We sell parts for small robots online, mostly to schools, hobbyists and first-time builders. They need a standard-size continuous rotation hobby servo: a geared drive that turns a wheel endlessly, straight from one microcontroller pin and a battery. Buyers bolt it into mounts they already own and push on wheels and horns made for ordinary servos.

It is a cheap product, and a returned unit wipes out the profit on several others. The returns we fear are stripped drives, leads pulled loose in a child's hands, damage in the post, and units that creep when told to stand still. The user must be able to correct such creep without opening the servo. Use is indoors, in ordinary damp room air; no water protection is asked for.

| Subject | Target or limit |
|---|---|
| Volume | 200,000 a year |
| Supply | 4.8 to 6 V, at most 1 A at stall |
| Output at 6 V | 54 rpm free, 0.5 N m at stall |
| Steady load | up to a third of stall torque |
| Wheel | 70 mm across, carrying 1 kg, load taken at the shaft's end |
| Pushing on a horn | 40 N along the shaft |
| Signal | 1 to 2 ms pulses every 20 ms; 1.5 ms stands still, longer turns counterclockwise |
| Mount | four 4.5 mm holes on 50.3 x 10 mm; body through a 42 x 21.2 mm opening |
| Shaft | 10.3 mm from the hole pattern's middle, toward the lead; 25-tooth spline, 5.9 mm; 2.6 mm tapping screw |
| Overall | length 62 mm, height 50 mm at most |
| Mass | 50 g at most |
| Lead | at least 250 mm; three-way plug for 0.64 mm pins at 2.54 mm |
| Pull on the lead | 15 N without loading its joints |
| Parcel | drop from 1 m in its bag |

## Design

**What the wheel asks of the shaft**

At stall a 70 mm wheel pushes with 0.5 N m / 0.035 m = 14 N. With the 10 N weight of 1 kg across it, the shaft's end sees 17 N sideways. Pushing on a horn adds 40 N straight down, though not while driving. Those loads and the stall torque size the output. The 42 x 21.2 mm opening sizes everything else, because the body has to pass through it. I make the case 41.3 x 20.7 mm with walls of about 1.3 mm, which leaves about 18 mm of width inside.

A round brushed motor, 17 mm across and 16 mm long, just fits that width upright. I buy one rated at 15,000 rpm, 3.2 mN m and 0.92 A at stall on 6 V. It stands at x = -9.7 mm, away from the shaft at x = 10.3 mm.

**240 to 1 in a narrow case**

I allow a tenth of the motor's speed for gear drag, so 13,500 / 54 permits 250 to 1 at most, and I take 240. A 13,000 rpm motor would draw only 0.8 A, but with the same drag it would turn the wheel at about 49 rpm. Three equal stages would need 6.2 each, or 56 teeth against a 9-tooth pinion. At module 0.4 that wheel is 22.4 mm across, wider than the case. At module 0.3 it fits, but the last stage would then need about 12 mm of face to carry its load at the tooth loading I settle on below. That is most of the 16 mm between deck and roof. So I take four stages: 10:50, 9:36, 9:36 and 9:27, which multiply to exactly 240.

Four stages on separate axes would not fit in a row, so the gears climb back and forth between two pins. The first and third turn on a long pin in the middle, the second on a short pin directly above the motor. The first three pairs share 9.0 mm centres; the last has 11.0 mm.

I allow 0.91 efficiency a stage, and 3.05 mN m from the motor after losses in the board and lead. Stall torque is then 3.05 mN m x 240 x 0.91^4 = 0.50 N m. Working back, the third gear carries 0.18 N m, the second 0.050 and the first 0.014.

The tooth forces at stall are 62 N in the last stage (0.5 N m / 8.1 mm), 26 N in the third and 7 N in the second. Faces of 6.4, 4.1 and 1.7 mm at modules 0.6, 0.4 and 0.4 bring force / (face x module) to 16, 16 and 10 MPa. I estimate the peaks in the root fillets at 52 MPa in the worst stage, or 58 with the centres 0.08 mm open, against acetal's yield of 65. That holds for a stall with cool gears but leaves little for shock, and has to be tested. Acetal weakens with heat, so the sum must be redone for gears warmed by a 70 °C motor. At the steady load the stress falls to a third.

Metal gears would take more abuse, but they cost and weigh more than a cheap servo allows. At 200,000 a year moulding makes each of the other gears complete in one shot. I choose acetal over nylon because it keeps its size in damp air, and leave it unfilled so that no gear files its neighbour. Only the motor's pinion is metal. It has 0.5 mm of wall between bore and tooth root, and a plastic press fit that thin would relax. It is turned and hobbed from brass.

**Holding the centres**

I could split the case lengthwise like a clamshell, but then both bearing seats and every pin seat would straddle the seam, and any mismatch would move the gear centres. Instead I stack three ABS mouldings. The middle case has a deck across it, with the motor hanging below and the gears standing above, and a cover closes each end. Every seat is then whole and round.

The shaft could run in plain holes. But the upper support sees up to 43 N at stall: 25 N from the wheel and 18 N from the teeth. With a friction of 0.25 at 3 mm radius that costs 32 N mm and wears the hole. Two ball bearings cost more and keep the shaft true: 6 x 10 x 2.5 in the cover and 5 x 8 x 2.5 under the output wheel, 12.5 mm apart between their middles. The lower one takes up to 58 N, on a hollow post that rises from the deck. Even if the post bends freely from the deck up, 58 N x 4.45 mm over its 5.6 / 3 mm section gives 16 MPa, which ABS carries, as it yields at about 40.

The horn's 40 N goes through the lower bearing to the post's shoulder, at about 12 MPa. I still have to confirm both bearings' static ratings with the supplier.

The long pin is 1.5 mm. The third gear loads it with about 90 N at stall, spread over 9.1 mm of a 12.6 mm free span: 170 N mm, or about 510 MPa. Soft steel would bend, so both pins are bought hardened and ground. They are pressed into the middle case and steadied by sockets in the top cover. The short pin reaches roof level, so a rib on the roof covers its socket. A conical boss houses the upper bearing in the same way.

The second gear needs a seat exactly where the motor's pinion turns. A small bridge over the pinion provides it, and the gear is hollowed like a bell to sit over the bridge.

**Standing still**

The shaft turns endlessly, so no position feedback is needed. The board compares each pulse with a reference pulse of its own and drives a four-transistor bridge with the difference. A small microcontroller could do this too, but each unit would need programming, and the user's adjustment would still need a part to turn. I use an analogue servo chip and a 5 k trimmer that faces a 4.2 mm hole in the end wall. The post's stem stands 0.1 mm behind the trimmer's body and backs it against the screwdriver.

The board, 36.2 x 17 x 0.8 mm, lies flat under the motor, whose tags are soldered straight into it. Two M1.6 screws hold the motor to the deck, so that in a dropped parcel its 16 g does not hang on those tags. Two fingers of the middle case locate the board's free end.

At stall the motor turns 5.5 W into heat, which can warm its 16 g by about 0.75 °C a second, from 25 to 70 °C in a minute. So a thermistor stands on the board against the motor's can, with heat-conducting silicone in the 0.1 mm between them. At 70 °C it makes a transistor short the servo chip's signal, and the bridge stops. A fuse in the motor's supply would be simpler, but its resistance would cost stall torque that I can't spare.

The flat lead, 300 mm long, leaves through a rubber relief at the end nearer the shaft. The relief's groove straddles the end wall, and closing the case squeezes its neck from 3.7 to 3.0 mm, on to the lead.

**Closing it up**

Motor, board, thermistor, trimmer, lead and relief make one unit. It goes into the middle case from below, after the pins are pressed in, and is screwed from above. Then everything drops straight down: first gear, second gear, output gear with its lower bearing, third gear, upper bearing, top cover. The third gear comes late because its wheel overlaps the output wheel. Teeth and pins are greased before the cover goes on.

Four 2 x 31 mm screws run from the bottom cover through the middle case and form their threads in the top cover. Removing them frees both covers. The gears then lift out by hand, the third and the output gear together because they overlap, but the motor's screws are only reached once the gears are out. The label goes on the closed servo, and the trimmer is set to standstill last.

**Against the brief**

- Speed, 54 rpm: not shown yet. 15,000 / 240 = 62.5 before gear drag, and 56 after the tenth that I allow for it; drag and the motor's spread may take 13% together, and both are to be measured.
- Stall torque: 0.50 N m by calculation, without margin; to be tested, and the motor's supplier has to guarantee 3.2 mN m as a minimum.
- Stall current: 0.92 A for the motor and 15 mA for the board make 0.94 A, inside the limit but close; to be measured against 1 A.
- Steady load: tooth stress is a third of stall, up to 19 MPa; tooth fatigue and motor heating to be tested, and the can must stay below the thermistor's 70 °C.
- Wheel and horn loads: the post carries them, and the top cover's seat bears only 43 N / (10 x 1.7 mm) = 2.5 MPa; bearings to be confirmed. The acetal shaft sees 17 MPa of shear at the spline's root at stall; the notches' share has still to be worked out.
- Signal and standstill: to be tested. The first boards must be tried for stopping at 1.5 ms from both directions, at 4.8 and 6 V, and for turning counterclockwise on longer pulses.
- Mount and shaft: holes (4.5 mm on 50.3 x 10), spline (25 teeth, 5.9 mm) and shaft position (10.3 mm) met. The case clears the opening by 0.35 mm at each end and 0.25 mm at each side. The relief's rubber nose stands 4.9 mm out, so the lead end has to go in first, tilted; to be tried on a panel.
- Overall: met, 56 mm long and 45.3 mm high.
- Mass: met, 41 g, of which bought parts are about 22 g and the lead's cores 3 g.
- Lead: 300 mm and plug met; 15 N pull not shown, as only the neck's pinch holds the lead; its grip has to be calculated, then tested.
- Parcel drop: to be tested.
- Volume: every moulded piece suits it. Low price: not costed, which must be done before release.

Two weak spots can't stay. There is no clutch or current limit, so a hard stop at full speed can still break teeth, and the 15,000 rpm motor brings a third more energy to it than one of 13,000 would. The need for a drive that doesn't strip is missed. The gear train needs a clutch that carries the stall torque but slips before a tooth breaks; its room and price have to be worked out, and its slip torque tried for spread, because stall alone can take the tooth roots to nine tenths of yield. The other is heat. In a long stall the thermistor stops the bridge, but the windings are then hotter than the can and go on warming it. It isn't shown yet that this happens before the case can burn a child's hand; the thermistor's grade has to be set by stalling the servo at 6 V. Once cooled, the servo also starts again by itself, perhaps in a child's hand, so the stop must latch until the supply is cut.

I accept the others. The trimmer's hole lets dust in. The 0.02 mm fits at lips and seats are finer than a new mould gives, so its steel is lapped to size after the first shots.

The model below has no clutch and no latch. I won't release it until both and the thermistor's grade are settled, the grade first.

design.py (build123d, millimetres) builds the pieces and their assembly, and ends with product, the parts list, where each made piece names the folder of its shop programs. Its other words: bodies: what moves as one, the first standing still; joins: how the copies of a body hold; joints: a tree, each at 0 in the pose drawn; holds_by: the pair that keeps a setting, or hand, or load; couples: gears, screws, belts and cables; cables: drawn only; order: each copy with the way it comes from, and how far; show: about six seconds of the product at work; yearly: how many are made in a year; spec: the ratings, loads, sizes and flows of such a product; drives: what moves each axis; tools: tool points with their payload. Part 1 of 2:

FILE: design.py
"""Standard-size continuous rotation servo: 4.8 to 6 V, 54 rpm, 0.5 N m, four spur stages, two ball bearings."""
from math import acos, cos, pi, radians, sin, tan

from build123d import *


# Case
LENGTH, WIDTH, CORNER = 41.3, 20.7, 1.9
LOWER_SEAM, UPPER_SEAM, ROOF = 7.8, 29.1, 39.8
WALL = 1.3
DRAFT, DEEP_DRAFT = 1, 0.55  # covers, middle case
PLAY = 0.1  # at thrust faces, over the lips and at the board's guides
FIT = 0.02  # play of the lips and the plain round push seats; their steel is lapped to size after the first shots
LEAD_IN, INSIDE_R = 0.3, 0.4
SEAM_BREAK = 0.15  # the middle case's edges are broken at both seams
LIP_T, LIP_H = 0.6, 0.7  # at both seams a lip on the lower shell lies in a rebate of the upper one
SCREW_X, SCREW_Y = 18.1, 7.8
COLUMN_R, COLUMN_GAP = 2.1, 0.6  # corner columns round the case screws; lips and rims stop short of them
SCREW_D, SCREW_LENGTH, SCREW_THREAD, SCREW_PITCH = 2, 31, 8, 0.6
SCREW_HEAD_D, SCREW_HEAD_H, SCREW_SEAT = 3.4, 1.5, 2.4
SCREW_CLEAR_D, SCREW_PILOT_D, PILOT_FLOOR = 2.2, 1.65, 1.0  # 4.3 of thread grips, and the tip stays 0.5 off the floor

# Top cover
SLOPE_X, SLOPE_ANGLE, EDGE_R = -12.7, 33, 0.3
TAB_SPAN, TAB_WIDTH, TAB_T, TAB_R = 56, 19.2, 2.4, 0.6
MOUNT_X, MOUNT_Y, MOUNT_D, MOUNT_SLOT = 50.3, 10, 4.5, 2.6  # takes standard servo grommets
TAB_RIB_SPAN, TAB_RIB_W, TAB_RIB_H = 49.8, 2.2, 0.8
BOSS_FOOT_D, BOSS_TOP_D, BOSS_TOP, BOSS_EDGE_R, SHAFT_HOLE_D = 13.3, 11.4, 41.7, 0.7, 6.5
RIB_W, RIB_H, RIB_DRAFT, BUMP_D = 3.2, 1.1, 20, 5.2
STUD_RECESS_D, STUD_D, STUD_H, STUD_SINK = 2.7, 1.9, 0.5, 0.05  # six cross heads, moulded with the cover
STUD_CROSS, STUD_CROSS_W, STUD_CROSS_DEPTH = 1.3, 0.35, 0.3
LABEL_X, LABEL_LENGTH, LABEL_WIDTH, LABEL_T, LABEL_R = -16.5, 6.2, 10.6, 0.1, 0.5
LABEL_MARGIN, LABEL_RECESS = 0.2, 0.25

# Middle case
DECK, SHELF = 22.3, 24.4  # the deck steps up over the trimmer; the step braces the output's post
TRIM_Z, TRIM_HOLE_D = 17.8, 4.2
HOOD_D, HOOD_CEILING, HOOD_T, HOOD_TOP = 6.4, 25.1, 0.9, 28.2  # bridge over the motor's pinion
HOOD_FRONT = 1.25  # gear 1 drops past this face on to its pin
PIN_BOSS_D = 4.0
POST_SHOULDER_D, POST_BORE_D, STEM_D = 5.6, 3.0, 6.0  # the post's stem under the shelf backs the trimmer
GUIDE_X, GUIDE_T, GUIDE_Y, GUIDE_W = 13.6, 0.9, 7.3, 1.4  # two fingers take the board's free end between them
GUIDE_TIP, GUIDE_LEAD_IN, GUIDE_SHOULDER = 2.2, 0.7, 0.8

# Bottom cover
BASE_INSET, BASE_EDGE_R = 0.05, 0.5
RECESS_R, RECESS_H = 2.2, 1.7  # corner recesses round the screw heads; inside, their roofs lie under the board
COUNTERBORE_D = 3.6

# Strain relief and lead
LEAD_Z, CORE_D, PLUG_PITCH = 6.3, 1.2, 2.54
NOTCH_W, NOTCH_H, NOTCH_LEAD_IN, NECK_W = 5.4, 2 * (LOWER_SEAM - LEAD_Z), 0.5, 5.2
SQUEEZE = 0.35  # the closed case pinches the neck's 80 Shore A rubber on to the lead, by a quarter
FLANGE_W, FLANGE_H, FLANGE_T = 6.6, 4.2, 1.0
ANCHOR_W, ANCHOR_H, ANCHOR_T = 10.2, 6.0, 1.4  # inner flange, seated between the case's columns
SLOT_H, MOUTH_H = CORE_D + PLAY, 1.9  # the lead is threaded in at the flared mouth
NOSE_ROOT, NOSE_TIP, NOSE_LENGTH, NOSE_R = (5.8, 3.6), (5.3, 2.9), 3.9, 0.8
RELIEF_X = LENGTH / 2  # where the outer flange begins
PLUG_LENGTH, PLUG_WIDTH, PLUG_H = 14, 7.8, 2.6  # three-way servo plug for 0.64 square pins at 2.54
COIL_X, COIL_Y, COIL_OUTER_R, COIL_INNER_R, COIL_TURNS = 54, 16, 18, 12.2, 2.5
PLUG_X, PLUG_Y, PLUG_ANGLE = COIL_X - 4, COIL_Y + 1.5, -55

# Gears: (module, teeth, pressure angle, shift, tip diameter, root diameter)
PINION_1, WHEEL_1 = (0.3, 10, 20, 0.4, 3.84, 2.49), (0.3, 50, 20, -0.5, 15.36, 14.0)
PINION_2, WHEEL_2 = (0.4, 9, 25, 0.33, 4.6, 2.74), (0.4, 36, 25, -0.33, 15.1, 13.24)
PINION_3, WHEEL_3 = PINION_2, WHEEL_2
PINION_4, WHEEL_4 = (0.6, 9, 25, 0.46, 7.0, 4.26), (0.6, 27, 25, -0.11, 17.5, 14.76)
# At stall stages 2, 3 and 4 carry 7, 26 and 62 N. Peak stress in the root fillets, notch included, is 35, 52 and 50 MPa,
# and 39, 58 and 54 with the centres 0.08 open. Acetal yields at 65
THINNING = 0.05  # each tooth is thinned by this part of its module
OUTPUT_X, OUTPUT_CENTRES = 10.3, 11.0
MIDDLE_X = OUTPUT_X - OUTPUT_CENTRES
MOTOR_X = MIDDLE_X - PINION_1[0] * (PINION_1[1] + WHEEL_1[1]) / 2
GEAR_1_Z, GEAR_1_FACE, GEAR_1_TOP = 23.5, 1.0, 26.7
GEAR_2_Z, GEAR_2_FACE, BELL_D, BELL_WALL = 24.8, 1.7, 9.0, 1.0
GEAR_2_NECK_D, GEAR_2_NECK_TOP = 5.0, 33.3
GATES, GATE_RING, GATE_RECESS_D, GATE_SINK = 3, 4.8, 1.5, 0.15  # gear 2's gate marks lie sunk, as gear 1 passes under them
GEAR_3_Z, GEAR_3_FACE, DISH_D, DISH_DEPTH = GEAR_1_TOP + PLAY, 4.1, 9.2, 1.8  # the cover's boss reaches down into the dish
TRAIN_TOP, END_FLOAT = 37.7, 2 * PLAY
PINION_Z, PINION_FACE, PINION_BORE_D = 22.8, 2.0, 1.48  # tight by twice what reamer and shaft stray

# Gear pins, pressed to the floors of their seats in the middle case; the top cover's sockets slide over them
LONG_PIN_D, LONG_PIN_LENGTH, LONG_PIN_Z = 1.5, 18, 20.7  # at stall its seat bears 10 MPa and its socket 18
SHORT_PIN_D, SHORT_PIN_LENGTH, SHORT_PIN_Z = 1.2, 14, 25.8
PIN_PRESS, RUNNING_PLAY, SOCKET_LEAD_IN = 0.02, 0.05, 0.4

# Output gear and its bearings (bore, outside, width); the rings that turn are pressed, those that stand are pushed
LOWER_BEARING, LOWER_BEARING_Z, LOWER_PRESS = (5, 8, 2.5), 25.5, 0.05  # MR85, pressed in the gear and pushed on the post
UPPER_BEARING, UPPER_BEARING_Z, UPPER_PRESS = (6, 10, 2.5), 38.0, 0.02  # MR106, pressed on the shaft and pushed in the cover
SHOULDER, SHOULDER_RELIEF, COLLAR_D = 0.5, 0.1, 6.5
OUTPUT_Z, OUTPUT_FACE, OUTPUT_RIM_D, OUTPUT_HUB_D = 26.9, 6.4, 11.4, 10.2
WEB_Z, WEB_T, OUTPUT_CORE_D, OUTPUT_CORE_TOP = 28.4, 1.6, 3.6, 36.5
SPLINE_TEETH, SPLINE_D, SPLINE_ROOT_D, SPLINE_Z, SPLINE_TOP = 25, 5.9, 5.4, 41.0, 45.3  # the 25-tooth servo horn standard
HORN_SCREW_D, HORN_SCREW_DEPTH = 2.2, 7.4  # pilot for the horn's 2.6 tapping screw, depth

# Motor
MOTOR_D, MOTOR_LENGTH, MOTOR_FACE = 17, 16, 20.0
MOTOR_BOSS_D, MOTOR_BOSS_H, SHAFT_D = 4.5, 1.6, 1.5
MOTOR_SCREW_Y, MOTOR_SCREW_D, MOTOR_SCREW_LENGTH, MOTOR_SCREW_PITCH, MOTOR_TAP_DEPTH = 5, 1.6, 4, 0.35, 2.4
MOTOR_SCREW_HEAD_D, MOTOR_SCREW_HEAD_H, MOTOR_SCREW_CLEAR_D, MOTOR_PAD_D = 3.2, 1.3, 1.9, 3.8  # the holes let the board's guides clock the motor
TAG_Y, TAG_W, TAG_T = 6, 1.2, 0.3
ARMATURE_D, ARMATURE_Z, ARMATURE_LENGTH, AIR_GAP = 11.5, -12, 9, 0.3

# Board and trimmer
BOARD_T, BOARD_WIDTH, BOARD_X0, BOARD_X1, BOARD_NOTCH_R = 0.8, 17, -18.7, 17.5, 2.5
BOARD_STEP_X, BOARD_GAP = 12.7, 2 * PLAY  # its free end is narrowed for the guides, and has this gap above and below
BOARD_TOP = MOTOR_FACE - MOTOR_LENGTH
BOARD_Z = BOARD_TOP - BOARD_T
LEAD_OUT = 1.0  # soldered legs stand this far under the board
MOTOR_HOLE_D, TAG_HOLE_D = MOTOR_BOSS_D + 0.3, 1.4
LEAD_PAD_X, LEAD_PAD_PITCH, LEAD_HOLE_D = 15.3, 1.8, 0.8  # the lead comes down into the board in front of the trimmer's legs
TRIMMER_X, TRIMMER_W, TRIMMER_T, TRIMMER_LEG_D, TRIMMER_HOLE_D, TRIMMER_PITCH = 15.1, 9.8, 3.4, 0.7, 1.0, 2.5
TRIMMER_LEG_X = -2.0  # its legs run down from its back
TRIMMER_LEGS = [(TRIMMER_LEG_X, k * TRIMMER_PITCH) for k in (-1, 0, 1)]
TRIM_ROTOR_D, TRIM_STEM_D, TRIM_ROTOR_H, TRIM_TRAVEL = 6, 4, 0.9, 110

# Thermistor
THERMISTOR_T, THERMISTOR_W, THERMISTOR_H, THERMISTOR_LEG_D, THERMISTOR_PITCH = 2, 4, 6, 0.5, 2.5
THERMISTOR_X = MOTOR_X + MOTOR_D / 2 + PLAY + THERMISTOR_T / 2  # heat-conducting silicone fills the gap to the motor's can

STANDING = (Align.CENTER, Align.CENTER, Align.MIN)
HANGING = (Align.CENTER, Align.CENTER, Align.MAX)
SCREWS = [(sx * SCREW_X, sy * SCREW_Y) for sx in (-1, 1) for sy in (-1, 1)]
MOTOR_SCREWS = [(MOTOR_X, side * MOTOR_SCREW_Y) for side in (-1, 1)]


def level(z):
    return Plane.XY.offset(z)


def lean(height, angle):
    """How far a wall of that height leans at that angle."""
    return height * tan(radians(angle))


def slope_z(x):
    return ROOF - lean(max(SLOPE_X - x, 0), SLOPE_ANGLE)


def slope_plane(x, below=0.0):
    """A plane along the top cover's slope, with its origin at x."""
    a = radians(SLOPE_ANGLE)
    return Plane((x, 0, slope_z(x) - below), x_dir=(cos(a), 0, sin(a)), z_dir=(-sin(a), 0, cos(a)))


def corner_pads(radius):
    """Four pads that fill the case's corners, each rounded about its screw."""
    reach = 6
    with BuildSketch() as pads:
        with GridLocations(2 * (SCREW_X + reach - radius), 2 * (SCREW_Y + reach - radius), 2, 2):
            RectangleRounded(2 * reach, 2 * reach, radius)
    return pads.sketch


def room(inset, column=COLUMN_R, corner=0.5):
    """The plan of the case's inside: so far in from the outer faces, and clear of the corner columns."""
    with BuildSketch() as plan:
        Rectangle(LENGTH - 2 * inset, WIDTH - 2 * inset)
        add(corner_pads(column), mode=Mode.SUBTRACT)
        if corner:
            fillet([v for v in plan.vertices() if abs(v.X) > SCREW_X + 0.1 or abs(v.Y) > SCREW_Y + 0.1], corner)
    return plan.sketch


def drafted(plan, foot, head, angle):
    """The plan at height foot, drawn up to head with walls that lean in, or out if the angle is negative."""
    with BuildPart() as block:
        extrude(level(foot) * plan, head - foot, dir=(0, 0, 1))
        draft([f for f in block.faces() if abs(f.normal_at().Z) < 0.5], level(foot), angle)
    return block.part


def frame(outer, inner, column, lead_end=True):
    """Straight strips along the walls, between two insets, that stop short of the corner columns."""
    with BuildSketch() as strips:
        Rectangle(LENGTH - 2 * outer, WIDTH - 2 * outer)
        Rectangle(LENGTH - 2 * inner, WIDTH - 2 * inner, mode=Mode.SUBTRACT)
        add(corner_pads(column), mode=Mode.SUBTRACT)
        if not lead_end:
            with Locations((LENGTH / 2, 0)):
                Rectangle(4 * WALL, WIDTH, mode=Mode.SUBTRACT)
    return strips.sketch


def lip(lead_end=True):
    return frame(WALL - LIP_T, WALL, COLUMN_R + COLUMN_GAP + PLAY, lead_end)


def rebate(lead_end=True):
    return frame(WALL - LIP_T - FIT, WALL + LIP_T, COLUMN_R + COLUMN_GAP, lead_end)


def outer_edges(edges, inset):
    """Those of a frame's edges that lie at its outer inset."""
    return [e for e in edges if min(LENGTH / 2 - abs(e.center().X), WIDTH / 2 - abs(e.center().Y)) < inset + 0.01]


def teeth(gear, turn=0.0):
    """An involute spur gear's outline with round roots; a tooth points along x unless it is turned by a part of a pitch."""
    module, count, pressure_angle, shift, tip_d, root_d = gear
    angle, pitch = radians(pressure_angle), 2 * pi / count
    r_base, r_tip, r_root = module * count / 2 * cos(angle), tip_d / 2, root_d / 2
    r_foot = max(r_base, r_root + 0.35 * module)
    involute = lambda a: tan(a) - a
    half = lambda r: (pi / 2 + 2 * shift * tan(angle) - THINNING) / count + involute(angle) - involute(acos(r_base / r))
    polar = lambda r, a: (r * cos(a), r * sin(a))
    flank = [r_foot + (r_tip - r_foot) * t for t in (0, 0.12, 0.35, 0.65, 1)]
    with BuildLine() as tooth:
        Spline([polar(r, -half(r)) for r in flank])
        ThreePointArc(polar(r_tip, -half(r_tip)), polar(r_tip, 0), polar(r_tip, half(r_tip)))
        Spline([polar(r, half(r)) for r in reversed(flank)])
        ThreePointArc(polar(r_foot, half(r_foot)), polar(r_root, pitch / 2), polar(r_foot, pitch - half(r_foot)))
    with BuildSketch() as outline:
        add(Face(Wire([place * edge for place in PolarLocations(0, count, 360 * turn / count) for edge in tooth.edges()])))
    return outline.sketch


def bore(d, depth, lead_in=LEAD_IN, taper=0.0):
    """A hole's room from its mouth at z = 0 upward, with a lead-in chamfer."""
    with BuildPart() as hole:
        with BuildSketch(Plane.XZ):
            Polygon((0, 0), (d / 2 + lead_in, 0), (d / 2, lead_in), (d / 2 - lean(depth - lead_in, taper), depth), (0, depth), align=None)
        revolve(axis=Axis.Z)
    return hole.part


def stud_floor(x):
    return slope_z(x - STUD_RECESS_D / 2) - STUD_H


def stud_recess():
    """The room round a moulded cross head, from its floor at z = 0 upward."""
    with BuildPart() as stud:
        Cylinder(STUD_D / 2, STUD_H - STUD_SINK, align=STANDING)
        fillet(stud.edges().sort_by(Axis.Z)[-1], 0.25)
        with BuildSketch(level(STUD_H - STUD_SINK)):
            Rectangle(STUD_CROSS, STUD_CROSS_W, rotation=45)
            Rectangle(STUD_CROSS, STUD_CROSS_W, rotation=-45)
        extrude(amount=-STUD_CROSS_DEPTH, mode=Mode.SUBTRACT)
    with BuildPart() as recess:
        Cone(STUD_RECESS_D / 2 - 0.05, STUD_RECESS_D / 2 + 0.05, 5 * STUD_H, align=STANDING)
        add(stud.part, mode=Mode.SUBTRACT)
    return recess.part


def make_top_cover():
    ceiling = ROOF - WALL
    bearing_top = UPPER_BEARING_Z + UPPER_BEARING[2] + END_FLOAT
    with BuildPart() as inside:
        add(drafted(room(WALL, column=SCREW_D), UPPER_SEAM, ceiling, DRAFT))
        split(bisect_by=slope_plane(SLOPE_X).offset(-WALL), keep=Keep.BOTTOM)
        fillet([e for e in inside.edges() if e.bounding_box().min.Z > UPPER_SEAM + 1], INSIDE_R)
    with BuildPart() as tabs:
        with BuildSketch(mode=Mode.PRIVATE) as plan:
            RectangleRounded(TAB_SPAN, TAB_WIDTH, TAB_R)
            with GridLocations(MOUNT_X, MOUNT_Y, 2, 2):
                Circle(MOUNT_D / 2, mode=Mode.SUBTRACT)
            with GridLocations(TAB_SPAN, MOUNT_Y, 2, 2):
                Rectangle(TAB_SPAN - MOUNT_X, MOUNT_SLOT, mode=Mode.SUBTRACT)
            fillet([v for v in plan.vertices() if abs(v.X) > TAB_SPAN / 2 - 0.01 and abs(v.Y) < MOUNT_Y / 2 + MOUNT_SLOT], 0.4)
        add(drafted(plan.sketch, UPPER_SEAM, UPPER_SEAM + TAB_T, 2 * DRAFT))
        fillet(tabs.edges().group_by(Axis.Z)[-1], 0.2)
        with BuildSketch(level(UPPER_SEAM + TAB_T)):
            SlotOverall(TAB_RIB_SPAN, TAB_RIB_W)
        extrude(amount=TAB_RIB_H, taper=RIB_DRAFT / 2)
        fillet(tabs.edges().group_by(Axis.Z)[-1], EDGE_R)
    with BuildPart() as rib:
        with BuildSketch(mode=Mode.PRIVATE) as plan:
            with Locations(((MOTOR_X + OUTPUT_X) / 2, 0)):
                SlotCenterToCenter(OUTPUT_X - MOTOR_X, RIB_W)
            with Locations((MIDDLE_X, 0)):
                Circle(BUMP_D / 2)
            fillet([v for v in plan.vertices() if abs(v.X - MIDDLE_X) < BUMP_D / 2 and abs(v.Y) > 0.1], 0.3)
        add(drafted(plan.sketch, ROOF, ROOF + RIB_H, RIB_DRAFT))
        fillet(rib.edges().group_by(Axis.Z)[-1], EDGE_R)
    with BuildPart() as boss:
        with Locations((OUTPUT_X, 0, ROOF)):
            Cone(BOSS_FOOT_D / 2, BOSS_TOP_D / 2, BOSS_TOP - ROOF, align=STANDING)
        fillet(boss.edges().sort_by(Axis.Z)[-1], BOSS_EDGE_R)
    with BuildPart() as cover:
        with BuildSketch(level(UPPER_SEAM)):
            RectangleRounded(LENGTH, WIDTH, CORNER)
        extrude(amount=ROOF - UPPER_SEAM, taper=DRAFT)
        split(bisect_by=slope_plane(SLOPE_X), keep=Keep.BOTTOM)
        fillet([e for e in cover.edges() if e.bounding_box().min.Z > UPPER_SEAM + 1], EDGE_R)
        add([tabs.part, rib.part, boss.part])
        # Blends at the tabs' roots
        tab_top = cover.edges().filter_by(Axis.Y).filter_by_position(Axis.Z, UPPER_SEAM + TAB_T - 0.01, UPPER_SEAM + TAB_T + 0.01)
        fillet(tab_top.filter_by_position(Axis.X, -LENGTH / 2, LENGTH / 2), EDGE_R)
        add(inside.part, mode=Mode.SUBTRACT)
        # Rebate, a close fit on the middle case's lip
        extrude(level(UPPER_SEAM) * rebate(), LIP_H + PLAY, mode=Mode.SUBTRACT)
        # Label recess and the six cross heads
        with BuildSketch(slope_plane(LABEL_X, LABEL_RECESS)):
            RectangleRounded(LABEL_LENGTH + 2 * LABEL_MARGIN, LABEL_WIDTH + 2 * LABEL_MARGIN, LABEL_R)
        extrude(amount=1, dir=(0, 0, 1), mode=Mode.SUBTRACT)
        with Locations([(x, side * SCREW_Y, stud_floor(x)) for x in (-SCREW_X, 0, SCREW_X) for side in (-1, 1)]):
            add(stud_recess(), mode=Mode.SUBTRACT)
        # Seat of the upper bearing; its shoulder touches the outer ring only
        with Locations((OUTPUT_X, 0, ceiling)):
            add(bore(UPPER_BEARING[1] + FIT, bearing_top - ceiling), mode=Mode.SUBTRACT)
            Cylinder(UPPER_BEARING[1] / 2 - SHOULDER, bearing_top - ceiling + SHOULDER_RELIEF, align=STANDING, mode=Mode.SUBTRACT)
            Cylinder(SHAFT_HOLE_D / 2, BOSS_TOP - ceiling, align=STANDING, mode=Mode.SUBTRACT)
        # Sockets of the two pins
        for x, d, gear_top, pin_top in ((MIDDLE_X, LONG_PIN_D, TRAIN_TOP - DISH_DEPTH, LONG_PIN_Z + LONG_PIN_LENGTH),
                                        (MOTOR_X, SHORT_PIN_D, TRAIN_TOP, SHORT_PIN_Z + SHORT_PIN_LENGTH)):
            mouth = gear_top + PLAY
            with Locations((x, 0, mouth)):
                Cone(PIN_BOSS_D / 2, PIN_BOSS_D / 2 + lean(ceiling - mouth, 5 * DRAFT), ceiling - mouth, align=STANDING)
                add(bore(d + FIT, pin_top + END_FLOAT - mouth, SOCKET_LEAD_IN), mode=Mode.SUBTRACT)
        # Pilots of the case screws, cored up to a floor under the cross heads
        for x, y in SCREWS:
            with Locations((x, y, UPPER_SEAM)):
                add(bore(SCREW_PILOT_D, stud_floor(x) - PILOT_FLOOR - UPPER_SEAM, lead_in=0.2, taper=DEEP_DRAFT), mode=Mode.SUBTRACT)
    return cover.part


def motor_room():
    """The middle case's inside, from the lower seam to the deck and the shelf."""
    with BuildPart() as inside:
        add(drafted(room(WALL), LOWER_SEAM, SHELF - WALL, DEEP_DRAFT))
        fillet(inside.edges().group_by(Axis.Z)[-1], INSIDE_R)
        with Locations((OUTPUT_X + WALL / 2, 0, DECK - WALL)):
            Box(LENGTH, WIDTH, SHELF - DECK, align=(Align.MAX, Align.CENTER, Align.MIN), mode=Mode.SUBTRACT)
        fillet([e for e in inside.edges() if abs(e.center().Z - DECK + WALL) < 0.01 and e.center().X < OUTPUT_X], INSIDE_R)
    return inside.part


def gear_well():
    """The middle case's inside, from the deck and the shelf to the upper seam."""
    with BuildPart() as inside:
        add(drafted(room(WALL, column=SCREW_D), UPPER_SEAM, DECK, -DEEP_DRAFT))
        fillet(inside.edges().group_by(Axis.Z)[0], INSIDE_R)
        with Locations((OUTPUT_X - WALL / 2, 0, SHELF)):
            Box(LENGTH, WIDTH, SHELF - DECK, align=(Align.MIN, Align.CENTER, Align.MAX), mode=Mode.SUBTRACT)
        fillet([e for e in inside.edges() if abs(e.center().Z - SHELF) < 0.01 and e.center().X > OUTPUT_X], INSIDE_R)
    return inside.part


def pinion_room():
    """The pilot of the motor's boss, and above it the room under the hood."""
    r, pilot_top = (MOTOR_BOSS_D + FIT) / 2, MOTOR_FACE + MOTOR_BOSS_H + 0.1
    with BuildPart() as inside:
        with BuildSketch(Plane.XZ.shift_origin((MOTOR_X, 0, 0))):
            Polygon((0, MOTOR_FACE), (r + LEAD_IN, MOTOR_FACE), (r, MOTOR_FACE + LEAD_IN), (r, pilot_top),
                    (r - lean(HOOD_CEILING - pilot_top, DRAFT), HOOD_CEILING), (0, HOOD_CEILING), align=None)
        revolve(axis=Axis((MOTOR_X, 0, 0), (0, 0, 1)))
    return inside.part


def hood():
    """The bridge over the motor's pinion with the short pin's boss, cut away toward gear 1."""
    with BuildPart() as bridge:
        for d, top in ((HOOD_D, HOOD_CEILING + HOOD_T), (PIN_BOSS_D, HOOD_TOP)):
            with Locations((MOTOR_X, 0, DECK)):
                Cone(d / 2, d / 2 - lean(top - DECK, DRAFT), top - DECK, align=STANDING)
        front = Plane((MOTOR_X + HOOD_FRONT, 0, DECK), z_dir=(1, 0, lean(1, DEEP_DRAFT)))
        split(bisect_by=front, keep=Keep.BOTTOM)
    return bridge.part


def board_guides():
    """A rib on each side wall. Its shoulder lies over the board, and its finger reaches down past the board's edge."""
    shoulder, rebate_top, root = BOARD_TOP + BOARD_GAP, LOWER_SEAM + LIP_H + PLAY, SHELF - WALL
    inner, outer, wall = GUIDE_Y - GUIDE_SHOULDER, GUIDE_Y + GUIDE_W, (WIDTH - WALL) / 2
    with BuildSketch() as plan:
        with Locations((GUIDE_X, 0)):
            Rectangle(GUIDE_T, WIDTH)
    with BuildPart() as guides:
        with BuildSketch(Plane.YZ):
            Polygon((GUIDE_Y + GUIDE_LEAD_IN, GUIDE_TIP), (outer - LEAD_IN / 2, GUIDE_TIP), (outer, rebate_top), (wall, rebate_top), (wall, root),
                    (inner - lean(root - shoulder, DEEP_DRAFT), root), (inner, shoulder), (GUIDE_Y, shoulder), (GUIDE_Y, BOARD_Z), align=None)
            mirror(about=Plane.YZ)
        extrude(amount=LENGTH / 2)
        add(drafted(plan.sketch, GUIDE_TIP, root, -DEEP_DRAFT), mode=Mode.INTERSECT)
    return guides.part


def make_middle_case():
    underside, waist = DECK - WALL, (LOWER_SEAM + UPPER_SEAM) / 2
    with BuildPart() as case:
        with BuildSketch(level(LOWER_SEAM)):
            RectangleRounded(LENGTH, WIDTH, CORNER)
        extrude(amount=UPPER_SEAM - LOWER_SEAM, taper=DEEP_DRAFT)
        chamfer(case.edges().group_by(Axis.Z)[0] + case.edges().group_by(Axis.Z)[-1], SEAM_BREAK)
        add([motor_room(), gear_well()], mode=Mode.SUBTRACT)
        # Rebate for the bottom cover's lip, left out over the strain relief, and the lip that locates the top cover
        extrude(level(LOWER_SEAM) * rebate(lead_end=False), LIP_H + PLAY, mode=Mode.SUBTRACT)
        extrude(level(UPPER_SEAM) * lip(), LIP_H)
        chamfer(outer_edges(case.edges().group_by(Axis.Z)[-1], WALL - LIP_T), LEAD_IN)
        add(board_guides())
        # Pads under the deck that the motor is screwed against
        with BuildSketch(level(MOTOR_FACE)):
            with Locations((MOTOR_X, 0)):
                Circle(HOOD_D / 2)
                SlotCenterToCenter(2 * MOTOR_SCREW_Y, MOTOR_PAD_D, rotation=90)
            with Locations((MIDDLE_X, 0)):
                Circle(PIN_BOSS_D / 2)
        extrude(amount=underside - MOTOR_FACE)
        add(hood())
        add(pinion_room(), mode=Mode.SUBTRACT)
        with Locations([(x, y, MOTOR_FACE) for x, y in MOTOR_SCREWS]):
            Cylinder(MOTOR_SCREW_CLEAR_D / 2, DECK - MOTOR_FACE, align=STANDING, mode=Mode.SUBTRACT)
        # Thrust boss of gear 1 and the press seats of both pins
        with Locations((MIDDLE_X, 0, DECK)):
            Cylinder(PIN_BOSS_D / 2, GEAR_1_Z - PLAY - DECK, align=STANDING)
        for x, d, mouth, floor in ((MIDDLE_X, LONG_PIN_D, GEAR_1_Z - PLAY, LONG_PIN_Z), (MOTOR_X, SHORT_PIN_D, HOOD_TOP, SHORT_PIN_Z)):
            with Locations(Location((x, 0, mouth), (180, 0, 0))):
                add(bore(d - PIN_PRESS, mouth - floor, lead_in=0.2), mode=Mode.SUBTRACT)
        # Hollow post with the lower bearing's seat, and its stem with a lead-in for the trimmer
        seat, top, stem = (LOWER_BEARING[0] - FIT) / 2, LOWER_BEARING_Z + LOWER_BEARING[2], STEM_D / 2
        with BuildSketch(Plane.XZ.shift_origin((OUTPUT_X, 0, 0))):
            Polygon((0, underside), (stem - LEAD_IN, underside), (stem, underside + LEAD_IN), (stem, SHELF - WALL), (POST_SHOULDER_D / 2, SHELF - WALL),
                    (POST_SHOULDER_D / 2, LOWER_BEARING_Z), (seat, LOWER_BEARING_Z), (seat, top - LEAD_IN), (seat - LEAD_IN, top), (0, top), align=None)
        revolve(axis=Axis((OUTPUT_X, 0, 0), (0, 0, 1)))
        with Locations((OUTPUT_X, 0, underside)):
            add(bore(POST_BORE_D, top - underside, lead_in=0.1, taper=DRAFT), mode=Mode.SUBTRACT)
        # Holes of the case screws, cored from both ends, and the trimmer's hole
        mouth_r = SCREW_CLEAR_D / 2 + lean(waist - LOWER_SEAM, DEEP_DRAFT)
        with Locations([(x, y, waist) for x, y in SCREWS]):
            Cone(SCREW_CLEAR_D / 2, mouth_r, UPPER_SEAM - waist, align=STANDING, mode=Mode.SUBTRACT)
            Cone(mouth_r, SCREW_CLEAR_D / 2, waist - LOWER_SEAM, align=HANGING, mode=Mode.SUBTRACT)
        with Locations(Location((LENGTH / 2, 0, TRIM_Z), (0, 90, 0))):
            Cylinder(TRIM_HOLE_D / 2, 2 * WALL, align=HANGING, mode=Mode.SUBTRACT)
    return case.part


def relief_notch():
    """The room of the bottom cover's notch, from the seam at z = 0 upward, with a lead-in at each side."""
    half, mouth = NOTCH_W / 2, NOTCH_W / 2 + NOTCH_LEAD_IN
    with BuildPart() as notch:
        with BuildSketch(Plane.YZ.offset((LENGTH - WALL) / 2)):
            Polygon((-mouth, 0), (mouth, 0), (half, NOTCH_LEAD_IN), (half, NOTCH_H), (-half, NOTCH_H), (-half, NOTCH_LEAD_IN), align=None)
        extrude(amount=WALL, both=True)
    return notch.part


def make_bottom_cover():
    """Built from the seam at z = 0 upward; it is turned over about x when fitted."""
    step = LOWER_SEAM - BOARD_Z + BOARD_GAP
    with BuildPart() as floor:
        add(drafted(room(WALL + lean(step, DRAFT), RECESS_R + WALL), step, LOWER_SEAM - WALL, DRAFT))
        fillet(floor.edges().group_by(Axis.Z)[-1], INSIDE_R)
    with BuildPart() as cover:
        with BuildSketch():
            RectangleRounded(LENGTH - 2 * BASE_INSET, WIDTH - 2 * BASE_INSET, CORNER)
        extrude(amount=LOWER_SEAM, taper=DRAFT)
        fillet(cover.edges().group_by(Axis.Z)[-1], BASE_EDGE_R)
        extrude(level(LOWER_SEAM - RECESS_H) * corner_pads(RECESS_R), RECESS_H, mode=Mode.SUBTRACT)
        # Inside, stepped over the corner recesses
        add(drafted(room(WALL), 0, step, DRAFT), mode=Mode.SUBTRACT)
        add(floor.part, mode=Mode.SUBTRACT)
        # Lip with its lead-in on three sides; the fourth wall has the strain relief's notch
        extrude(lip(lead_end=False), -LIP_H)
        chamfer(outer_edges(cover.edges().group_by(Axis.Z)[0], WALL - LIP_T), LEAD_IN)
        add(relief_notch(), mode=Mode.SUBTRACT)
        with Locations([(x, y, 0) for x, y in SCREWS]):
            add(bore(SCREW_CLEAR_D + 0.1, LOWER_SEAM, lead_in=0.1, taper=DEEP_DRAFT), mode=Mode.SUBTRACT)
        with Locations([(x, y, LOWER_SEAM - SCREW_SEAT) for x, y in SCREWS]):
            Cylinder(COUNTERBORE_D / 2, SCREW_SEAT, align=STANDING, mode=Mode.SUBTRACT)
    return cover.part


def make_pinion():
    with BuildPart() as pinion:
        extrude(teeth(PINION_1), PINION_FACE)
        add(bore(PINION_BORE_D, PINION_FACE, lead_in=0.1), mode=Mode.SUBTRACT)
    return pinion.part


def make_gear_1():
    with BuildPart() as gear:
        extrude(teeth(WHEEL_1, turn=0.5), GEAR_1_FACE)
        extrude(level(GEAR_1_FACE) * teeth(PINION_2), GEAR_1_TOP - GEAR_1_Z - GEAR_1_FACE)
        add(bore(LONG_PIN_D + RUNNING_PLAY, GEAR_1_TOP - GEAR_1_Z), mode=Mode.SUBTRACT)
    return gear.part


def make_gear_2():
    ceiling, height = HOOD_TOP + PLAY - GEAR_2_Z, TRAIN_TOP - GEAR_2_Z
    shoulder, neck = ceiling + 1.4 * BELL_WALL, GEAR_2_NECK_TOP - GEAR_2_Z
    with BuildPart() as gear:
        extrude(teeth(WHEEL_2), GEAR_2_FACE)
        with BuildSketch(level(GEAR_2_FACE)):
            Circle(BELL_D / 2)
        extrude(amount=shoulder - GEAR_2_FACE, taper=DRAFT)
        fillet(gear.edges().group_by(Axis.Z)[-1], 0.6)
        with BuildSketch(level(shoulder)):
            Circle(GEAR_2_NECK_D / 2)
        extrude(amount=neck - shoulder, taper=DRAFT)
        extrude(level(neck) * teeth(PINION_3), height - neck)
        add(bore(BELL_D - 2 * BELL_WALL, ceiling, taper=DRAFT), mode=Mode.SUBTRACT)
        with Locations((0, 0, ceiling)):
            add(bore(SHORT_PIN_D + RUNNING_PLAY, height - ceiling), mode=Mode.SUBTRACT)
        with PolarLocations(GATE_RING, GATES):
            Cylinder(GATE_RECESS_D / 2, GATE_SINK, align=STANDING, mode=Mode.SUBTRACT)
    return gear.part


def make_gear_3():
    """Built with its wheel down; it is turned over about x when fitted."""
    height = TRAIN_TOP - GEAR_3_Z
    with BuildPart() as dish:
        Cone(DISH_D / 2, DISH_D / 2 - lean(DISH_DEPTH, 5 * DRAFT), DISH_DEPTH, align=STANDING)
        fillet(dish.edges().sort_by(Axis.Z)[-1], 0.6)
    with BuildPart() as gear:
        extrude(teeth(WHEEL_3, turn=0.5), GEAR_3_FACE)
        extrude(level(GEAR_3_FACE) * teeth(PINION_4), height - GEAR_3_FACE)
        add(dish.part, mode=Mode.SUBTRACT)
        with Locations(Location((0, 0, height), (180, 0, 0))):
            add(bore(LONG_PIN_D + RUNNING_PLAY, height), mode=Mode.SUBTRACT)
    return gear.part


def make_output_gear():
    """Built at its height in the case."""
    spline, journal, collar = SPLINE_D / 2, (UPPER_BEARING[0] + UPPER_PRESS) / 2, COLLAR_D / 2
    relief = LOWER_BEARING[1] / 2 - SHOULDER
    hub, rim, web_top, wheel_top = OUTPUT_HUB_D / 2, OUTPUT_RIM_D / 2, WEB_Z + WEB_T, OUTPUT_Z + OUTPUT_FACE
    step, nose = 2 * pi / SPLINE_TEETH, (SPLINE_D - SPLINE_ROOT_D) / 2 + 0.1
    with BuildPart() as gear:
        extrude(level(OUTPUT_Z) * teeth(WHEEL_4), OUTPUT_FACE)
        with Locations((0, 0, OUTPUT_Z)):
            Cylinder(rim + 0.2, OUTPUT_FACE, align=STANDING, mode=Mode.SUBTRACT)
        # Hub, rim, web and shaft; the upper bearing passes over the spline and up a ramp on to its journal
        with BuildSketch(Plane.XZ) as section:
            Polygon((0, OUTPUT_CORE_TOP), (OUTPUT_CORE_D / 2 - 0.1, OUTPUT_CORE_TOP), (OUTPUT_CORE_D / 2, WEB_Z), (relief, WEB_Z), (relief, LOWER_BEARING_Z),
                    (hub, LOWER_BEARING_Z), (hub + 0.1, OUTPUT_Z), (rim + 0.4, OUTPUT_Z), (rim + 0.4, wheel_top), (rim, wheel_top), (rim - 0.1, web_top),
                    (collar + lean(UPPER_BEARING_Z - web_top, DEEP_DRAFT), web_top), (collar, UPPER_BEARING_Z), (journal, UPPER_BEARING_Z),
                    (journal, SPLINE_Z - LEAD_IN), (spline, SPLINE_Z), (spline, SPLINE_TOP - nose), (spline - nose, SPLINE_TOP), (0, SPLINE_TOP), align=None)
            fillet([v for v in section.vertices() if min(abs(v.Y - z) for z in (WEB_Z, web_top, OUTPUT_CORE_TOP)) < 0.01 and 0.1 < v.X < rim], 0.35)
        revolve(axis=Axis.Z)
        # The spline's grooves
        with BuildSketch(level(SPLINE_Z)):
            with PolarLocations(0, SPLINE_TEETH, start_angle=180 / SPLINE_TEETH):
                Polygon([(d / 2 * cos(t * step), d / 2 * sin(t * step))
                         for d, t in ((SPLINE_ROOT_D, -0.1), (SPLINE_D + 0.2, -0.46), (SPLINE_D + 0.2, 0.46), (SPLINE_ROOT_D, 0.1))], align=None)
        extrude(amount=SPLINE_TOP - SPLINE_Z, mode=Mode.SUBTRACT)
        # Seat of the lower bearing, and the horn screw's pilot
        with Locations((0, 0, LOWER_BEARING_Z)):
            add(bore(LOWER_BEARING[1] - LOWER_PRESS, LOWER_BEARING[2]), mode=Mode.SUBTRACT)
        with Locations(Location((0, 0, SPLINE_TOP), (180, 0, 0))):
            add(bore(HORN_SCREW_D, HORN_SCREW_DEPTH, taper=DEEP_DRAFT), mode=Mode.SUBTRACT)
    return gear.part


def lead_slot(inward, outward):
    """The room of the lead in its relief, so far to each side of the outer flange's inner face; it flares through the nose."""
    with BuildPart() as slot:
        for x, height in ((-inward, SLOT_H), (FLANGE_T, SLOT_H), (FLANGE_T + NOSE_LENGTH, MOUTH_H), (outward, MOUTH_H)):
            with BuildSketch(Plane.YZ.offset(x)):
                SlotCenterToCenter(2 * CORE_D, height)
        loft(ruled=True)
    return slot.part


def make_strain_relief():
    """Along x, from the outer flange's inner face; the lead's middle is on the axis."""
    groove = WALL + PLAY / 2
    with BuildPart() as relief:
        # Inner flange, with a lead-in to the groove
        with BuildSketch(Plane.YZ.offset(-groove)):
            RectangleRounded(ANCHOR_W, ANCHOR_H, 1.0)
        extrude(amount=-ANCHOR_T)
        chamfer(relief.edges().group_by(Axis.X)[-1], LEAD_IN)
        with BuildSketch(Plane.YZ):
            Rectangle(NECK_W, NOTCH_H + 2 * SQUEEZE)
        extrude(amount=-groove)
        with BuildSketch(Plane.YZ):
            RectangleRounded(FLANGE_W, FLANGE_H, 0.5)
        extrude(amount=FLANGE_T)
        with BuildSketch(Plane.YZ.offset(FLANGE_T)):
            RectangleRounded(*NOSE_ROOT, NOSE_R)
        with BuildSketch(Plane.YZ.offset(FLANGE_T + NOSE_LENGTH)):
            RectangleRounded(*NOSE_TIP, NOSE_R)
        loft()
        add(lead_slot(groove + ANCHOR_T, 2 * NOSE_LENGTH), mode=Mode.SUBTRACT)
    return relief.part


def make_label():
    with BuildPart() as label:
        with BuildSketch():
            RectangleRounded(LABEL_LENGTH, LABEL_WIDTH, LABEL_R)
        extrude(amount=LABEL_T)
    return label.part


def board_outline():
    with BuildSketch() as outline:
        with Locations(((BOARD_X0 + BOARD_X1) / 2, 0)):
            Rectangle(BOARD_X1 - BOARD_X0, BOARD_WIDTH)
        add(corner_pads(BOARD_NOTCH_R), mode=Mode.SUBTRACT)
        with Locations([(BOARD_STEP_X + LENGTH / 2, side * (GUIDE_Y - PLAY + WIDTH / 2)) for side in (-1, 1)]):
            RectangleRounded(LENGTH, WIDTH, 0.5, mode=Mode.SUBTRACT)
        with Locations((MOTOR_X, 0)):
            Circle(MOTOR_HOLE_D / 2, mode=Mode.SUBTRACT)
    return outline.sketch


def make_board():
    holes = {
        TAG_HOLE_D: [(MOTOR_X, side * TAG_Y) for side in (-1, 1)],
        LEAD_HOLE_D: [(LEAD_PAD_X, k * LEAD_PAD_PITCH) for k in (-1, 0, 1)] + [(THERMISTOR_X, side * THERMISTOR_PITCH / 2) for side in (-1, 1)],
        TRIMMER_HOLE_D: [(TRIMMER_X + x, y) for x, y in TRIMMER_LEGS],
    }
    with BuildPart() as board:
        extrude(board_outline(), BOARD_T)
        for d, places in holes.items():
            with Locations(places):
                Hole(d / 2)
    return board.part


def make_motor():
    """The front face is z = 0. Only its nylon end bell, which stands proud of the can, touches the board."""
    tail = BOARD_T + LEAD_OUT
    with BuildPart() as motor:
        Cylinder(MOTOR_D / 2, MOTOR_LENGTH, align=HANGING)
        fillet(motor.edges().filter_by(GeomType.CIRCLE), 0.6)
        Cylinder(MOTOR_BOSS_D / 2, MOTOR_BOSS_H, align=STANDING)
        with Locations((0, 0, -MOTOR_LENGTH)):
            Cylinder(MOTOR_BOSS_D / 2, MOTOR_BOSS_H, align=HANGING)
            with GridLocations(1, 2 * TAG_Y, 1, 2):
                Box(TAG_W, TAG_T, tail, align=HANGING)
        with Locations((0, 0, ARMATURE_Z - AIR_GAP)):
            Cylinder(ARMATURE_D / 2 + AIR_GAP, ARMATURE_LENGTH + 2 * AIR_GAP, align=STANDING, mode=Mode.SUBTRACT)
        with Locations((0, 0, -MOTOR_LENGTH - 1 - PLAY)):
            Cylinder(SHAFT_D / 2 + 0.02, 2 * MOTOR_LENGTH, align=STANDING, mode=Mode.SUBTRACT)
        with GridLocations(1, 2 * MOTOR_SCREW_Y, 1, 2):
            Cylinder(MOTOR_SCREW_D / 2, MOTOR_TAP_DEPTH, align=HANGING, mode=Mode.SUBTRACT)
    return motor.part


def make_motor_rotor():
    with BuildPart() as rotor:
        with Locations((0, 0, -MOTOR_LENGTH - 1)):
            Cylinder(SHAFT_D / 2, MOTOR_LENGTH + 1 + PINION_Z + PINION_FACE - MOTOR_FACE, align=STANDING)
        chamfer(rotor.edges().filter_by(GeomType.CIRCLE), 0.15)
        with Locations((0, 0, ARMATURE_Z)):
            Cylinder(ARMATURE_D / 2, ARMATURE_LENGTH, align=STANDING)
    return rotor.part


def bearing_ring(sizes, outer):
    """One ring of a ball bearing."""
    d, outside, width = sizes
    track = d / 2 + 0.3 * (outside - d) / 2
    with BuildPart() as ring:
        Cylinder(outside / 2 if outer else track, width, align=STANDING)
        if outer:
            chamfer(ring.edges().filter_by(GeomType.CIRCLE), 0.1)
            with Locations((0, 0, 0), (0, 0, width)):
                Cylinder(outside / 2 - SHOULDER, 0.3, mode=Mode.SUBTRACT)
        Hole(track + 0.03 if outer else d / 2)
        if not outer:
            chamfer(ring.edges().filter_by(GeomType.CIRCLE).group_by(SortBy.RADIUS)[0], 0.1)
    return ring.part


def make_lower_inner_ring():
    return bearing_ring(LOWER_BEARING, False)


def make_lower_outer_ring():
    return bearing_ring(LOWER_BEARING, True)


def make_upper_inner_ring():
    return bearing_ring(UPPER_BEARING, False)


def make_upper_outer_ring():
    return bearing_ring(UPPER_BEARING, True)


def dowel(d, length):
    with BuildPart() as pin:
        Cylinder(d / 2, length, align=STANDING)
        chamfer(pin.edges().filter_by(GeomType.CIRCLE), 0.15)
    return pin.part


def make_long_pin():
    return dowel(LONG_PIN_D, LONG_PIN_LENGTH)


def make_short_pin():
    return dowel(SHORT_PIN_D, SHORT_PIN_LENGTH)


def pan_screw(d, length, head_d, head_h):
    with BuildPart() as screw:
        Cylinder(head_d / 2, head_h, align=STANDING)
        fillet(screw.edges().sort_by(Axis.Z)[-1], 0.55 * head_h)
        Cylinder(d / 2, length, align=HANGING)
        chamfer(screw.edges().sort_by(Axis.Z)[0], 0.12 * d)
        with BuildSketch(level(head_h)):
            Rectangle(d, 0.25 * d)
            Rectangle(0.25 * d, d)
        extrude(amount=-0.6 * head_h, mode=Mode.SUBTRACT)
    return screw.part


def make_case_screw():
    return pan_screw(SCREW_D, SCREW_LENGTH, SCREW_HEAD_D, SCREW_HEAD_H)


def make_motor_screw():
    return pan_screw(MOTOR_SCREW_D, MOTOR_SCREW_LENGTH, MOTOR_SCREW_HEAD_D, MOTOR_SCREW_HEAD_H)


def make_trimmer():
    """Its axis is x; the legs run down through the board."""
    with BuildPart() as trimmer:
        with BuildSketch(Plane.YZ):
            RectangleRounded(TRIMMER_W, TRIMMER_W, 1.5)
            Circle(TRIM_STEM_D / 2 + 0.02, mode=Mode.SUBTRACT)
        extrude(amount=TRIMMER_T / 2, both=True)
        with BuildSketch(level(2 - TRIMMER_W / 2)):
            with Locations(TRIMMER_LEGS):
                Rectangle(0.8, 1.6)
        extrude(amount=BOARD_TOP - TRIM_Z + TRIMMER_W / 2 - 2)
        with Locations([(x, y, BOARD_TOP - TRIM_Z) for x, y in TRIMMER_LEGS]):
            Cylinder(TRIMMER_LEG_D / 2, BOARD_T + LEAD_OUT, align=HANGING)
    return trimmer.part


def make_trimmer_rotor():
    with BuildPart() as rotor:
        with BuildSketch(Plane.YZ):
            Circle(TRIM_STEM_D / 2)
        extrude(amount=TRIMMER_T / 2, both=True)
        with BuildSketch(Plane.YZ.offset(TRIMMER_T / 2)):
            Circle(TRIM_ROTOR_D / 2)
        extrude(amount=TRIM_ROTOR_H)
        with BuildSketch(Plane.YZ.offset(-TRIMMER_T / 2)):
            Circle(TRIM_STEM_D / 2 + 0.5)
        extrude(amount=-0.3)
        with BuildSketch(Plane.YZ.offset(TRIMMER_T / 2 + TRIM_ROTOR_H)):
            Rectangle(0.7, 3)
        extrude(amount=-1.5, mode=Mode.SUBTRACT)
    return rotor.part


def make_thermistor():
    """It stands on the board at z = 0; its legs run down through it."""
    with BuildPart() as thermistor:
        Box(THERMISTOR_T, THERMISTOR_W, THERMISTOR_H, align=STANDING)
        fillet(thermistor.edges().filter_by(Axis.X).group_by(Axis.Z)[-1], 1)
        with GridLocations(1, THERMISTOR_PITCH, 1, 2):
            Cylinder(THERMISTOR_LEG_D / 2, BOARD_T + LEAD_OUT, align=HANGING)
    return thermistor.part


def make_plug():
    """The lead enters at x = 0; two chamfered edges key it."""
    with BuildPart() as plug:
        Box(PLUG_LENGTH, PLUG_WIDTH, PLUG_H, align=(Align.MIN, Align.CENTER, Align.MIN))
        chamfer(plug.edges().filter_by(Axis.X).group_by(Axis.Z)[0], 0.6)
        with GridLocations(1, PLUG_PITCH, 1, 3):
            with Locations((PLUG_LENGTH, 0, PLUG_H / 2)):
                Box(12, 0.9, 0.9, mode=Mode.SUBTRACT)
            with Locations((PLUG_LENGTH / 2, 0, PLUG_H)):
                Box(3, 1.5, 0.8, mode=Mode.SUBTRACT)
    return plug.part


def core_way(k):
    """The way of one core of the flat lead, from its pad to the plug; k is -1 for white, 0 for red and 1 for black."""
    def at(point, heading, twist=0, pitch=CORE_D):
        along = Vector(heading).normalized()
        across = Vector(0, 0, 1).cross(along).normalized().rotate(Axis((0, 0, 0), along), -twist)
        return ["case", list(Vector(point) + across * k * pitch), list(along)]

    nose, lying = RELIEF_X + FLANGE_T + NOSE_LENGTH, 1.5 * CORE_D
    way = [at((LEAD_PAD_X, 0, BOARD_TOP), (0.4, 0, 1), pitch=LEAD_PAD_PITCH),
           at((RELIEF_X - WALL - ANCHOR_T / 2, 0, LEAD_Z), (1, 0, 0)),
           at((nose - 0.8, 0, LEAD_Z), (1, 0, 0)),
           at((nose + 3.2, -0.4, LEAD_Z - 1.4), (1, -0.2, -0.75), 30),
           at((nose + 6.6, -1.2, lying + 0.6), (1, -0.25, -0.55), 60),
           at((nose + 14.5, -2, lying), (1, 0, 0), 90)]
    quarters = round(4 * COIL_TURNS)
    for i in range(quarters + 1):
        r, a = COIL_OUTER_R + (COIL_INNER_R - COIL_OUTER_R) * i / quarters, (i - 1) * pi / 2
        way.append(at((COIL_X + r * cos(a), COIL_Y + r * sin(a), lying), (-sin(a), cos(a), 0), 90))
    into_plug = (cos(radians(PLUG_ANGLE)), sin(radians(PLUG_ANGLE)), 0)
    return way + [at((PLUG_X - 1.8, PLUG_Y + 5.5, lying), (0, -1, 0), 45, 1.5), at((PLUG_X, PLUG_Y, PLUG_H / 2), into_plug, 0, PLUG_PITCH)]

if __name__ == "__main__":
    case_screw, motor_screw = make_case_screw(), make_motor_screw()
    assembly = Compound(children=[
        Location((0, 0, 0)) * make_middle_case(),  # Middle case-1
        Location((0, 0, 0)) * make_top_cover(),  # Top cover-1
        Location((0, 0, LOWER_SEAM), (180, 0, 0)) * make_bottom_cover(),  # Bottom cover-1
        *[Location((x, y, SCREW_SEAT), (180, 0, 0)) * case_screw for x, y in SCREWS],  # Case screw
        Location((MOTOR_X, 0, MOTOR_FACE)) * make_motor(),  # Motor-1
        Location((MOTOR_X, 0, MOTOR_FACE)) * make_motor_rotor(),  # Motor rotor-1
        *[Location((x, y, DECK)) * motor_screw for x, y in MOTOR_SCREWS],  # Motor screw
        Location((MOTOR_X, 0, PINION_Z)) * make_pinion(),  # Pinion-1
        Location((MIDDLE_X, 0, LONG_PIN_Z)) * make_long_pin(),  # Long pin-1
        Location((MOTOR_X, 0, SHORT_PIN_Z)) * make_short_pin(),  # Short pin-1
        Location((MIDDLE_X, 0, GEAR_1_Z)) * make_gear_1(),  # First gear-1
        Location((MOTOR_X, 0, GEAR_2_Z)) * make_gear_2(),  # Second gear-1
        Location((MIDDLE_X, 0, TRAIN_TOP), (180, 0, 0)) * make_gear_3(),  # Third gear-1
        Location((OUTPUT_X, 0, 0)) * make_output_gear(),  # Output gear-1
        Location((OUTPUT_X, 0, LOWER_BEARING_Z)) * make_lower_inner_ring(),  # Lower bearing inner ring-1
        Location((OUTPUT_X, 0, LOWER_BEARING_Z)) * make_lower_outer_ring(),  # Lower bearing outer ring-1
        Location((OUTPUT_X, 0, UPPER_BEARING_Z)) * make_upper_inner_ring(),  # Upper bearing inner ring-1
        Location((OUTPUT_X, 0, UPPER_BEARING_Z)) * make_upper_outer_ring(),  # Upper bearing outer ring-1
        Location((0, 0, BOARD_Z)) * make_board(),  # Board-1
        Location((THERMISTOR_X, 0, BOARD_TOP)) * make_thermistor(),  # Thermistor-1
        Location((TRIMMER_X, 0, TRIM_Z)) * make_trimmer(),  # Trimmer-1
        Location((TRIMMER_X, 0, TRIM_Z)) * make_trimmer_rotor(),  # Trimmer rotor-1
        Location((RELIEF_X, 0, LEAD_Z)) * make_strain_relief(),  # Strain relief-1
        Location(slope_plane(LABEL_X, LABEL_RECESS)) * make_label(),  # Label-1
        Location((PLUG_X, PLUG_Y, 0), (0, 0, PLUG_ANGLE)) * make_plug(),  # Plug-1
    ])

UP, DOWN = [0, 0, 1], [0, 0, -1]
CASE_BLACK = "#2e2f33 plastic"
MOTOR = "brushed DC motor 17 x 16, 6 V 5.5 W, 15000 rpm, stall 0.92 A 3.2 mN m"
TRIMMER = "carbon trimmer potentiometer 5k, 10 mm, side adjusted, three long legs in a row at 2.5"
product = {
    "name": "Continuous rotation servo",
    "yearly": 200000,
    "pieces": {
        "Top cover": {"folder": "top_cover", "material": "ABS", "finish": CASE_BLACK},
        "Middle case": {"folder": "middle_case", "material": "ABS", "finish": CASE_BLACK},
        "Bottom cover": {"folder": "bottom_cover", "material": "ABS", "finish": CASE_BLACK},
        "Pinion": {"folder": "pinion", "material": "brass C360", "finish": "brass"},
        # The moulded gears are acetal, which keeps its size in damp air. None is filled, so none files its neighbour; all run in grease
        "First gear": {"folder": "gear_1", "material": "acetal (POM)", "finish": "white plastic"},
        "Second gear": {"folder": "gear_2", "material": "acetal (POM)", "finish": "white plastic"},
        "Third gear": {"folder": "gear_3", "material": "acetal (POM)", "finish": "white plastic"},
        "Output gear": {"folder": "output_gear", "material": "acetal (POM)", "finish": "white plastic"},
        "Strain relief": {"folder": "strain_relief", "material": "rubber EPDM", "finish": "black rubber"},
        "Label": {"folder": "label", "material": "PET", "finish": "#a8a8a8 plastic"},
        "Board": {"folder": "board", "material": "FR4", "finish": "green plastic"},
        "Motor": {"bought": MOTOR, "finish": "zinc steel", "material": "steel", "grams": 12,
                  "threads": [{"male": False, "d": MOTOR_SCREW_D, "pitch": MOTOR_SCREW_PITCH, "from": [0, y, 0], "to": [0, y, -MOTOR_TAP_DEPTH]} for _, y in MOTOR_SCREWS]},
        "Motor rotor": {"bought": MOTOR, "finish": "steel", "material": "steel", "grams": 4},
        "Motor screw": {"bought": f"ISO7045 M{MOTOR_SCREW_D}x{MOTOR_SCREW_LENGTH} with nylon locking patch"},
        "Case screw": {"bought": f"thread-forming pan head screw for plastics PA{SCREW_D}x{SCREW_LENGTH}, cross recess", "finish": "nickel", "material": "steel", "grams": 0.75,
                       "threads": [{"male": True, "d": SCREW_D, "pitch": -SCREW_PITCH, "from": [0, 0, SCREW_THREAD - SCREW_LENGTH], "to": [0, 0, -SCREW_LENGTH]}]},
        "Long pin": {"bought": f"hardened ground dowel pin {LONG_PIN_D}x{LONG_PIN_LENGTH}", "finish": "steel", "material": "bearing steel 100Cr6", "grams": 0.25},
        "Short pin": {"bought": f"hardened ground dowel pin {SHORT_PIN_D}x{SHORT_PIN_LENGTH}", "finish": "steel", "material": "bearing steel 100Cr6", "grams": 0.12},
        "Lower bearing inner ring": {"bought": "ball bearing MR85ZZ 5x8x2.5", "finish": "steel", "material": "bearing steel 100Cr6", "grams": 0.12},
        "Lower bearing outer ring": {"bought": "ball bearing MR85ZZ 5x8x2.5", "finish": "steel", "material": "bearing steel 100Cr6", "grams": 0.24},
        "Upper bearing inner ring": {"bought": "ball bearing MR106 6x10x2.5", "finish": "steel", "material": "bearing steel 100Cr6", "grams": 0.2},
        "Upper bearing outer ring": {"bought": "ball bearing MR106 6x10x2.5", "finish": "steel", "material": "bearing steel 100Cr6", "grams": 0.4},
        "Trimmer": {"bought": TRIMMER, "finish": "black plastic", "material": "PA6", "grams": 0.7},
        "Trimmer rotor": {"bought": TRIMMER, "finish": "#d9731a plastic", "material": "PA6", "grams": 0.1},
        "Thermistor": {"bought": "PTC sensor thermistor 70 C, coated, 4 x 6 x 2, two legs at 2.5", "finish": "black plastic", "material": "PA6", "grams": 0.2},
        # These grams are the plug's alone; the lead's cores, 3 g more, are drawn as cables
        "Plug": {"bought": "servo lead 300 mm, 3 x 26 AWG, with keyed 3-way plug 2.54 mm, 3 A", "finish": "black plastic", "material": "PA6", "grams": 0.6},
    },
    "bodies": {
        "case": ["Middle case-1"],
        "output": ["Output gear-1", "Lower bearing outer ring-1", "Upper bearing inner ring-1"],
        "third gear": ["Third gear-1"],
        "second gear": ["Second gear-1"],
        "first gear": ["First gear-1"],
        "rotor": ["Motor rotor-1", "Pinion-1"],
        "trimmer rotor": ["Trimmer rotor-1"],
    },
    "joins": [
        ["Pinion-1", "Motor rotor-1", "press"],
        ["Lower bearing outer ring-1", "Output gear-1", "press"],
        ["Upper bearing inner ring-1", "Output gear-1", "press"],
        ["Long pin-1", "Middle case-1", "press"],
        ["Short pin-1", "Middle case-1", "press"],
        ["Motor-1", "Board-1", "solder"],
        ["Trimmer-1", "Board-1", "solder"],
        ["Thermistor-1", "Board-1", "solder"],
        ["Label-1", "Top cover-1", "glue"],
    ],
    "joints": [
        {"name": "output", "type": "hinge", "on": "case", "moves": "output", "at": [OUTPUT_X, 0, UPPER_BEARING_Z], "axis": UP},
        {"name": "third gear", "type": "hinge", "on": "case", "moves": "third gear", "at": [MIDDLE_X, 0, GEAR_3_Z], "axis": UP},
        {"name": "second gear", "type": "hinge", "on": "case", "moves": "second gear", "at": [MOTOR_X, 0, HOOD_TOP], "axis": UP},
        {"name": "first gear", "type": "hinge", "on": "case", "moves": "first gear", "at": [MIDDLE_X, 0, GEAR_1_Z], "axis": UP},
        {"name": "rotor", "type": "hinge", "on": "case", "moves": "rotor", "at": [MOTOR_X, 0, MOTOR_FACE], "axis": UP},
        # The trimmer's end stops and the friction that keeps its setting lie inside it
        {"name": "trim", "type": "hinge", "on": "case", "moves": "trimmer rotor", "at": [TRIMMER_X, 0, TRIM_Z], "axis": [1, 0, 0],
         "range": [-TRIM_TRAVEL, TRIM_TRAVEL], "holds_by": ["Trimmer rotor-1", "Trimmer-1"]},
    ],
    # Written from the output back; the power runs the other way, from the rotor
    "couples": [
        {"follows": "third gear", "drive": "output", "ratio": -WHEEL_4[1] / PINION_4[1], "between": ["Third gear-1", "Output gear-1"]},
        {"follows": "second gear", "drive": "third gear", "ratio": -WHEEL_3[1] / PINION_3[1], "between": ["Second gear-1", "Third gear-1"]},
        {"follows": "first gear", "drive": "second gear", "ratio": -WHEEL_2[1] / PINION_2[1], "between": ["First gear-1", "Second gear-1"]},
        {"follows": "rotor", "drive": "first gear", "ratio": -WHEEL_1[1] / PINION_1[1], "between": ["Pinion-1", "First gear-1"]},
    ],
    # 3.05 mN m after the bridge and lead, x 240 x 0.91 a stage, gives 0.5 N m at stall, and 15000 rpm / 240, less a tenth for gear drag, gives 56 rpm, of which 54 are promised; a third of stall is the steady load.
    "drives": [{"joint": "output", "by": ["Motor-1", "Motor rotor-1"], "rated": 0.17, "peak": 0.5, "speed": 324, "brake": False}],
    "tools": [{"on": "Output gear-1", "at": [OUTPUT_X, 0, SPLINE_TOP], "payload_kg": 1}],
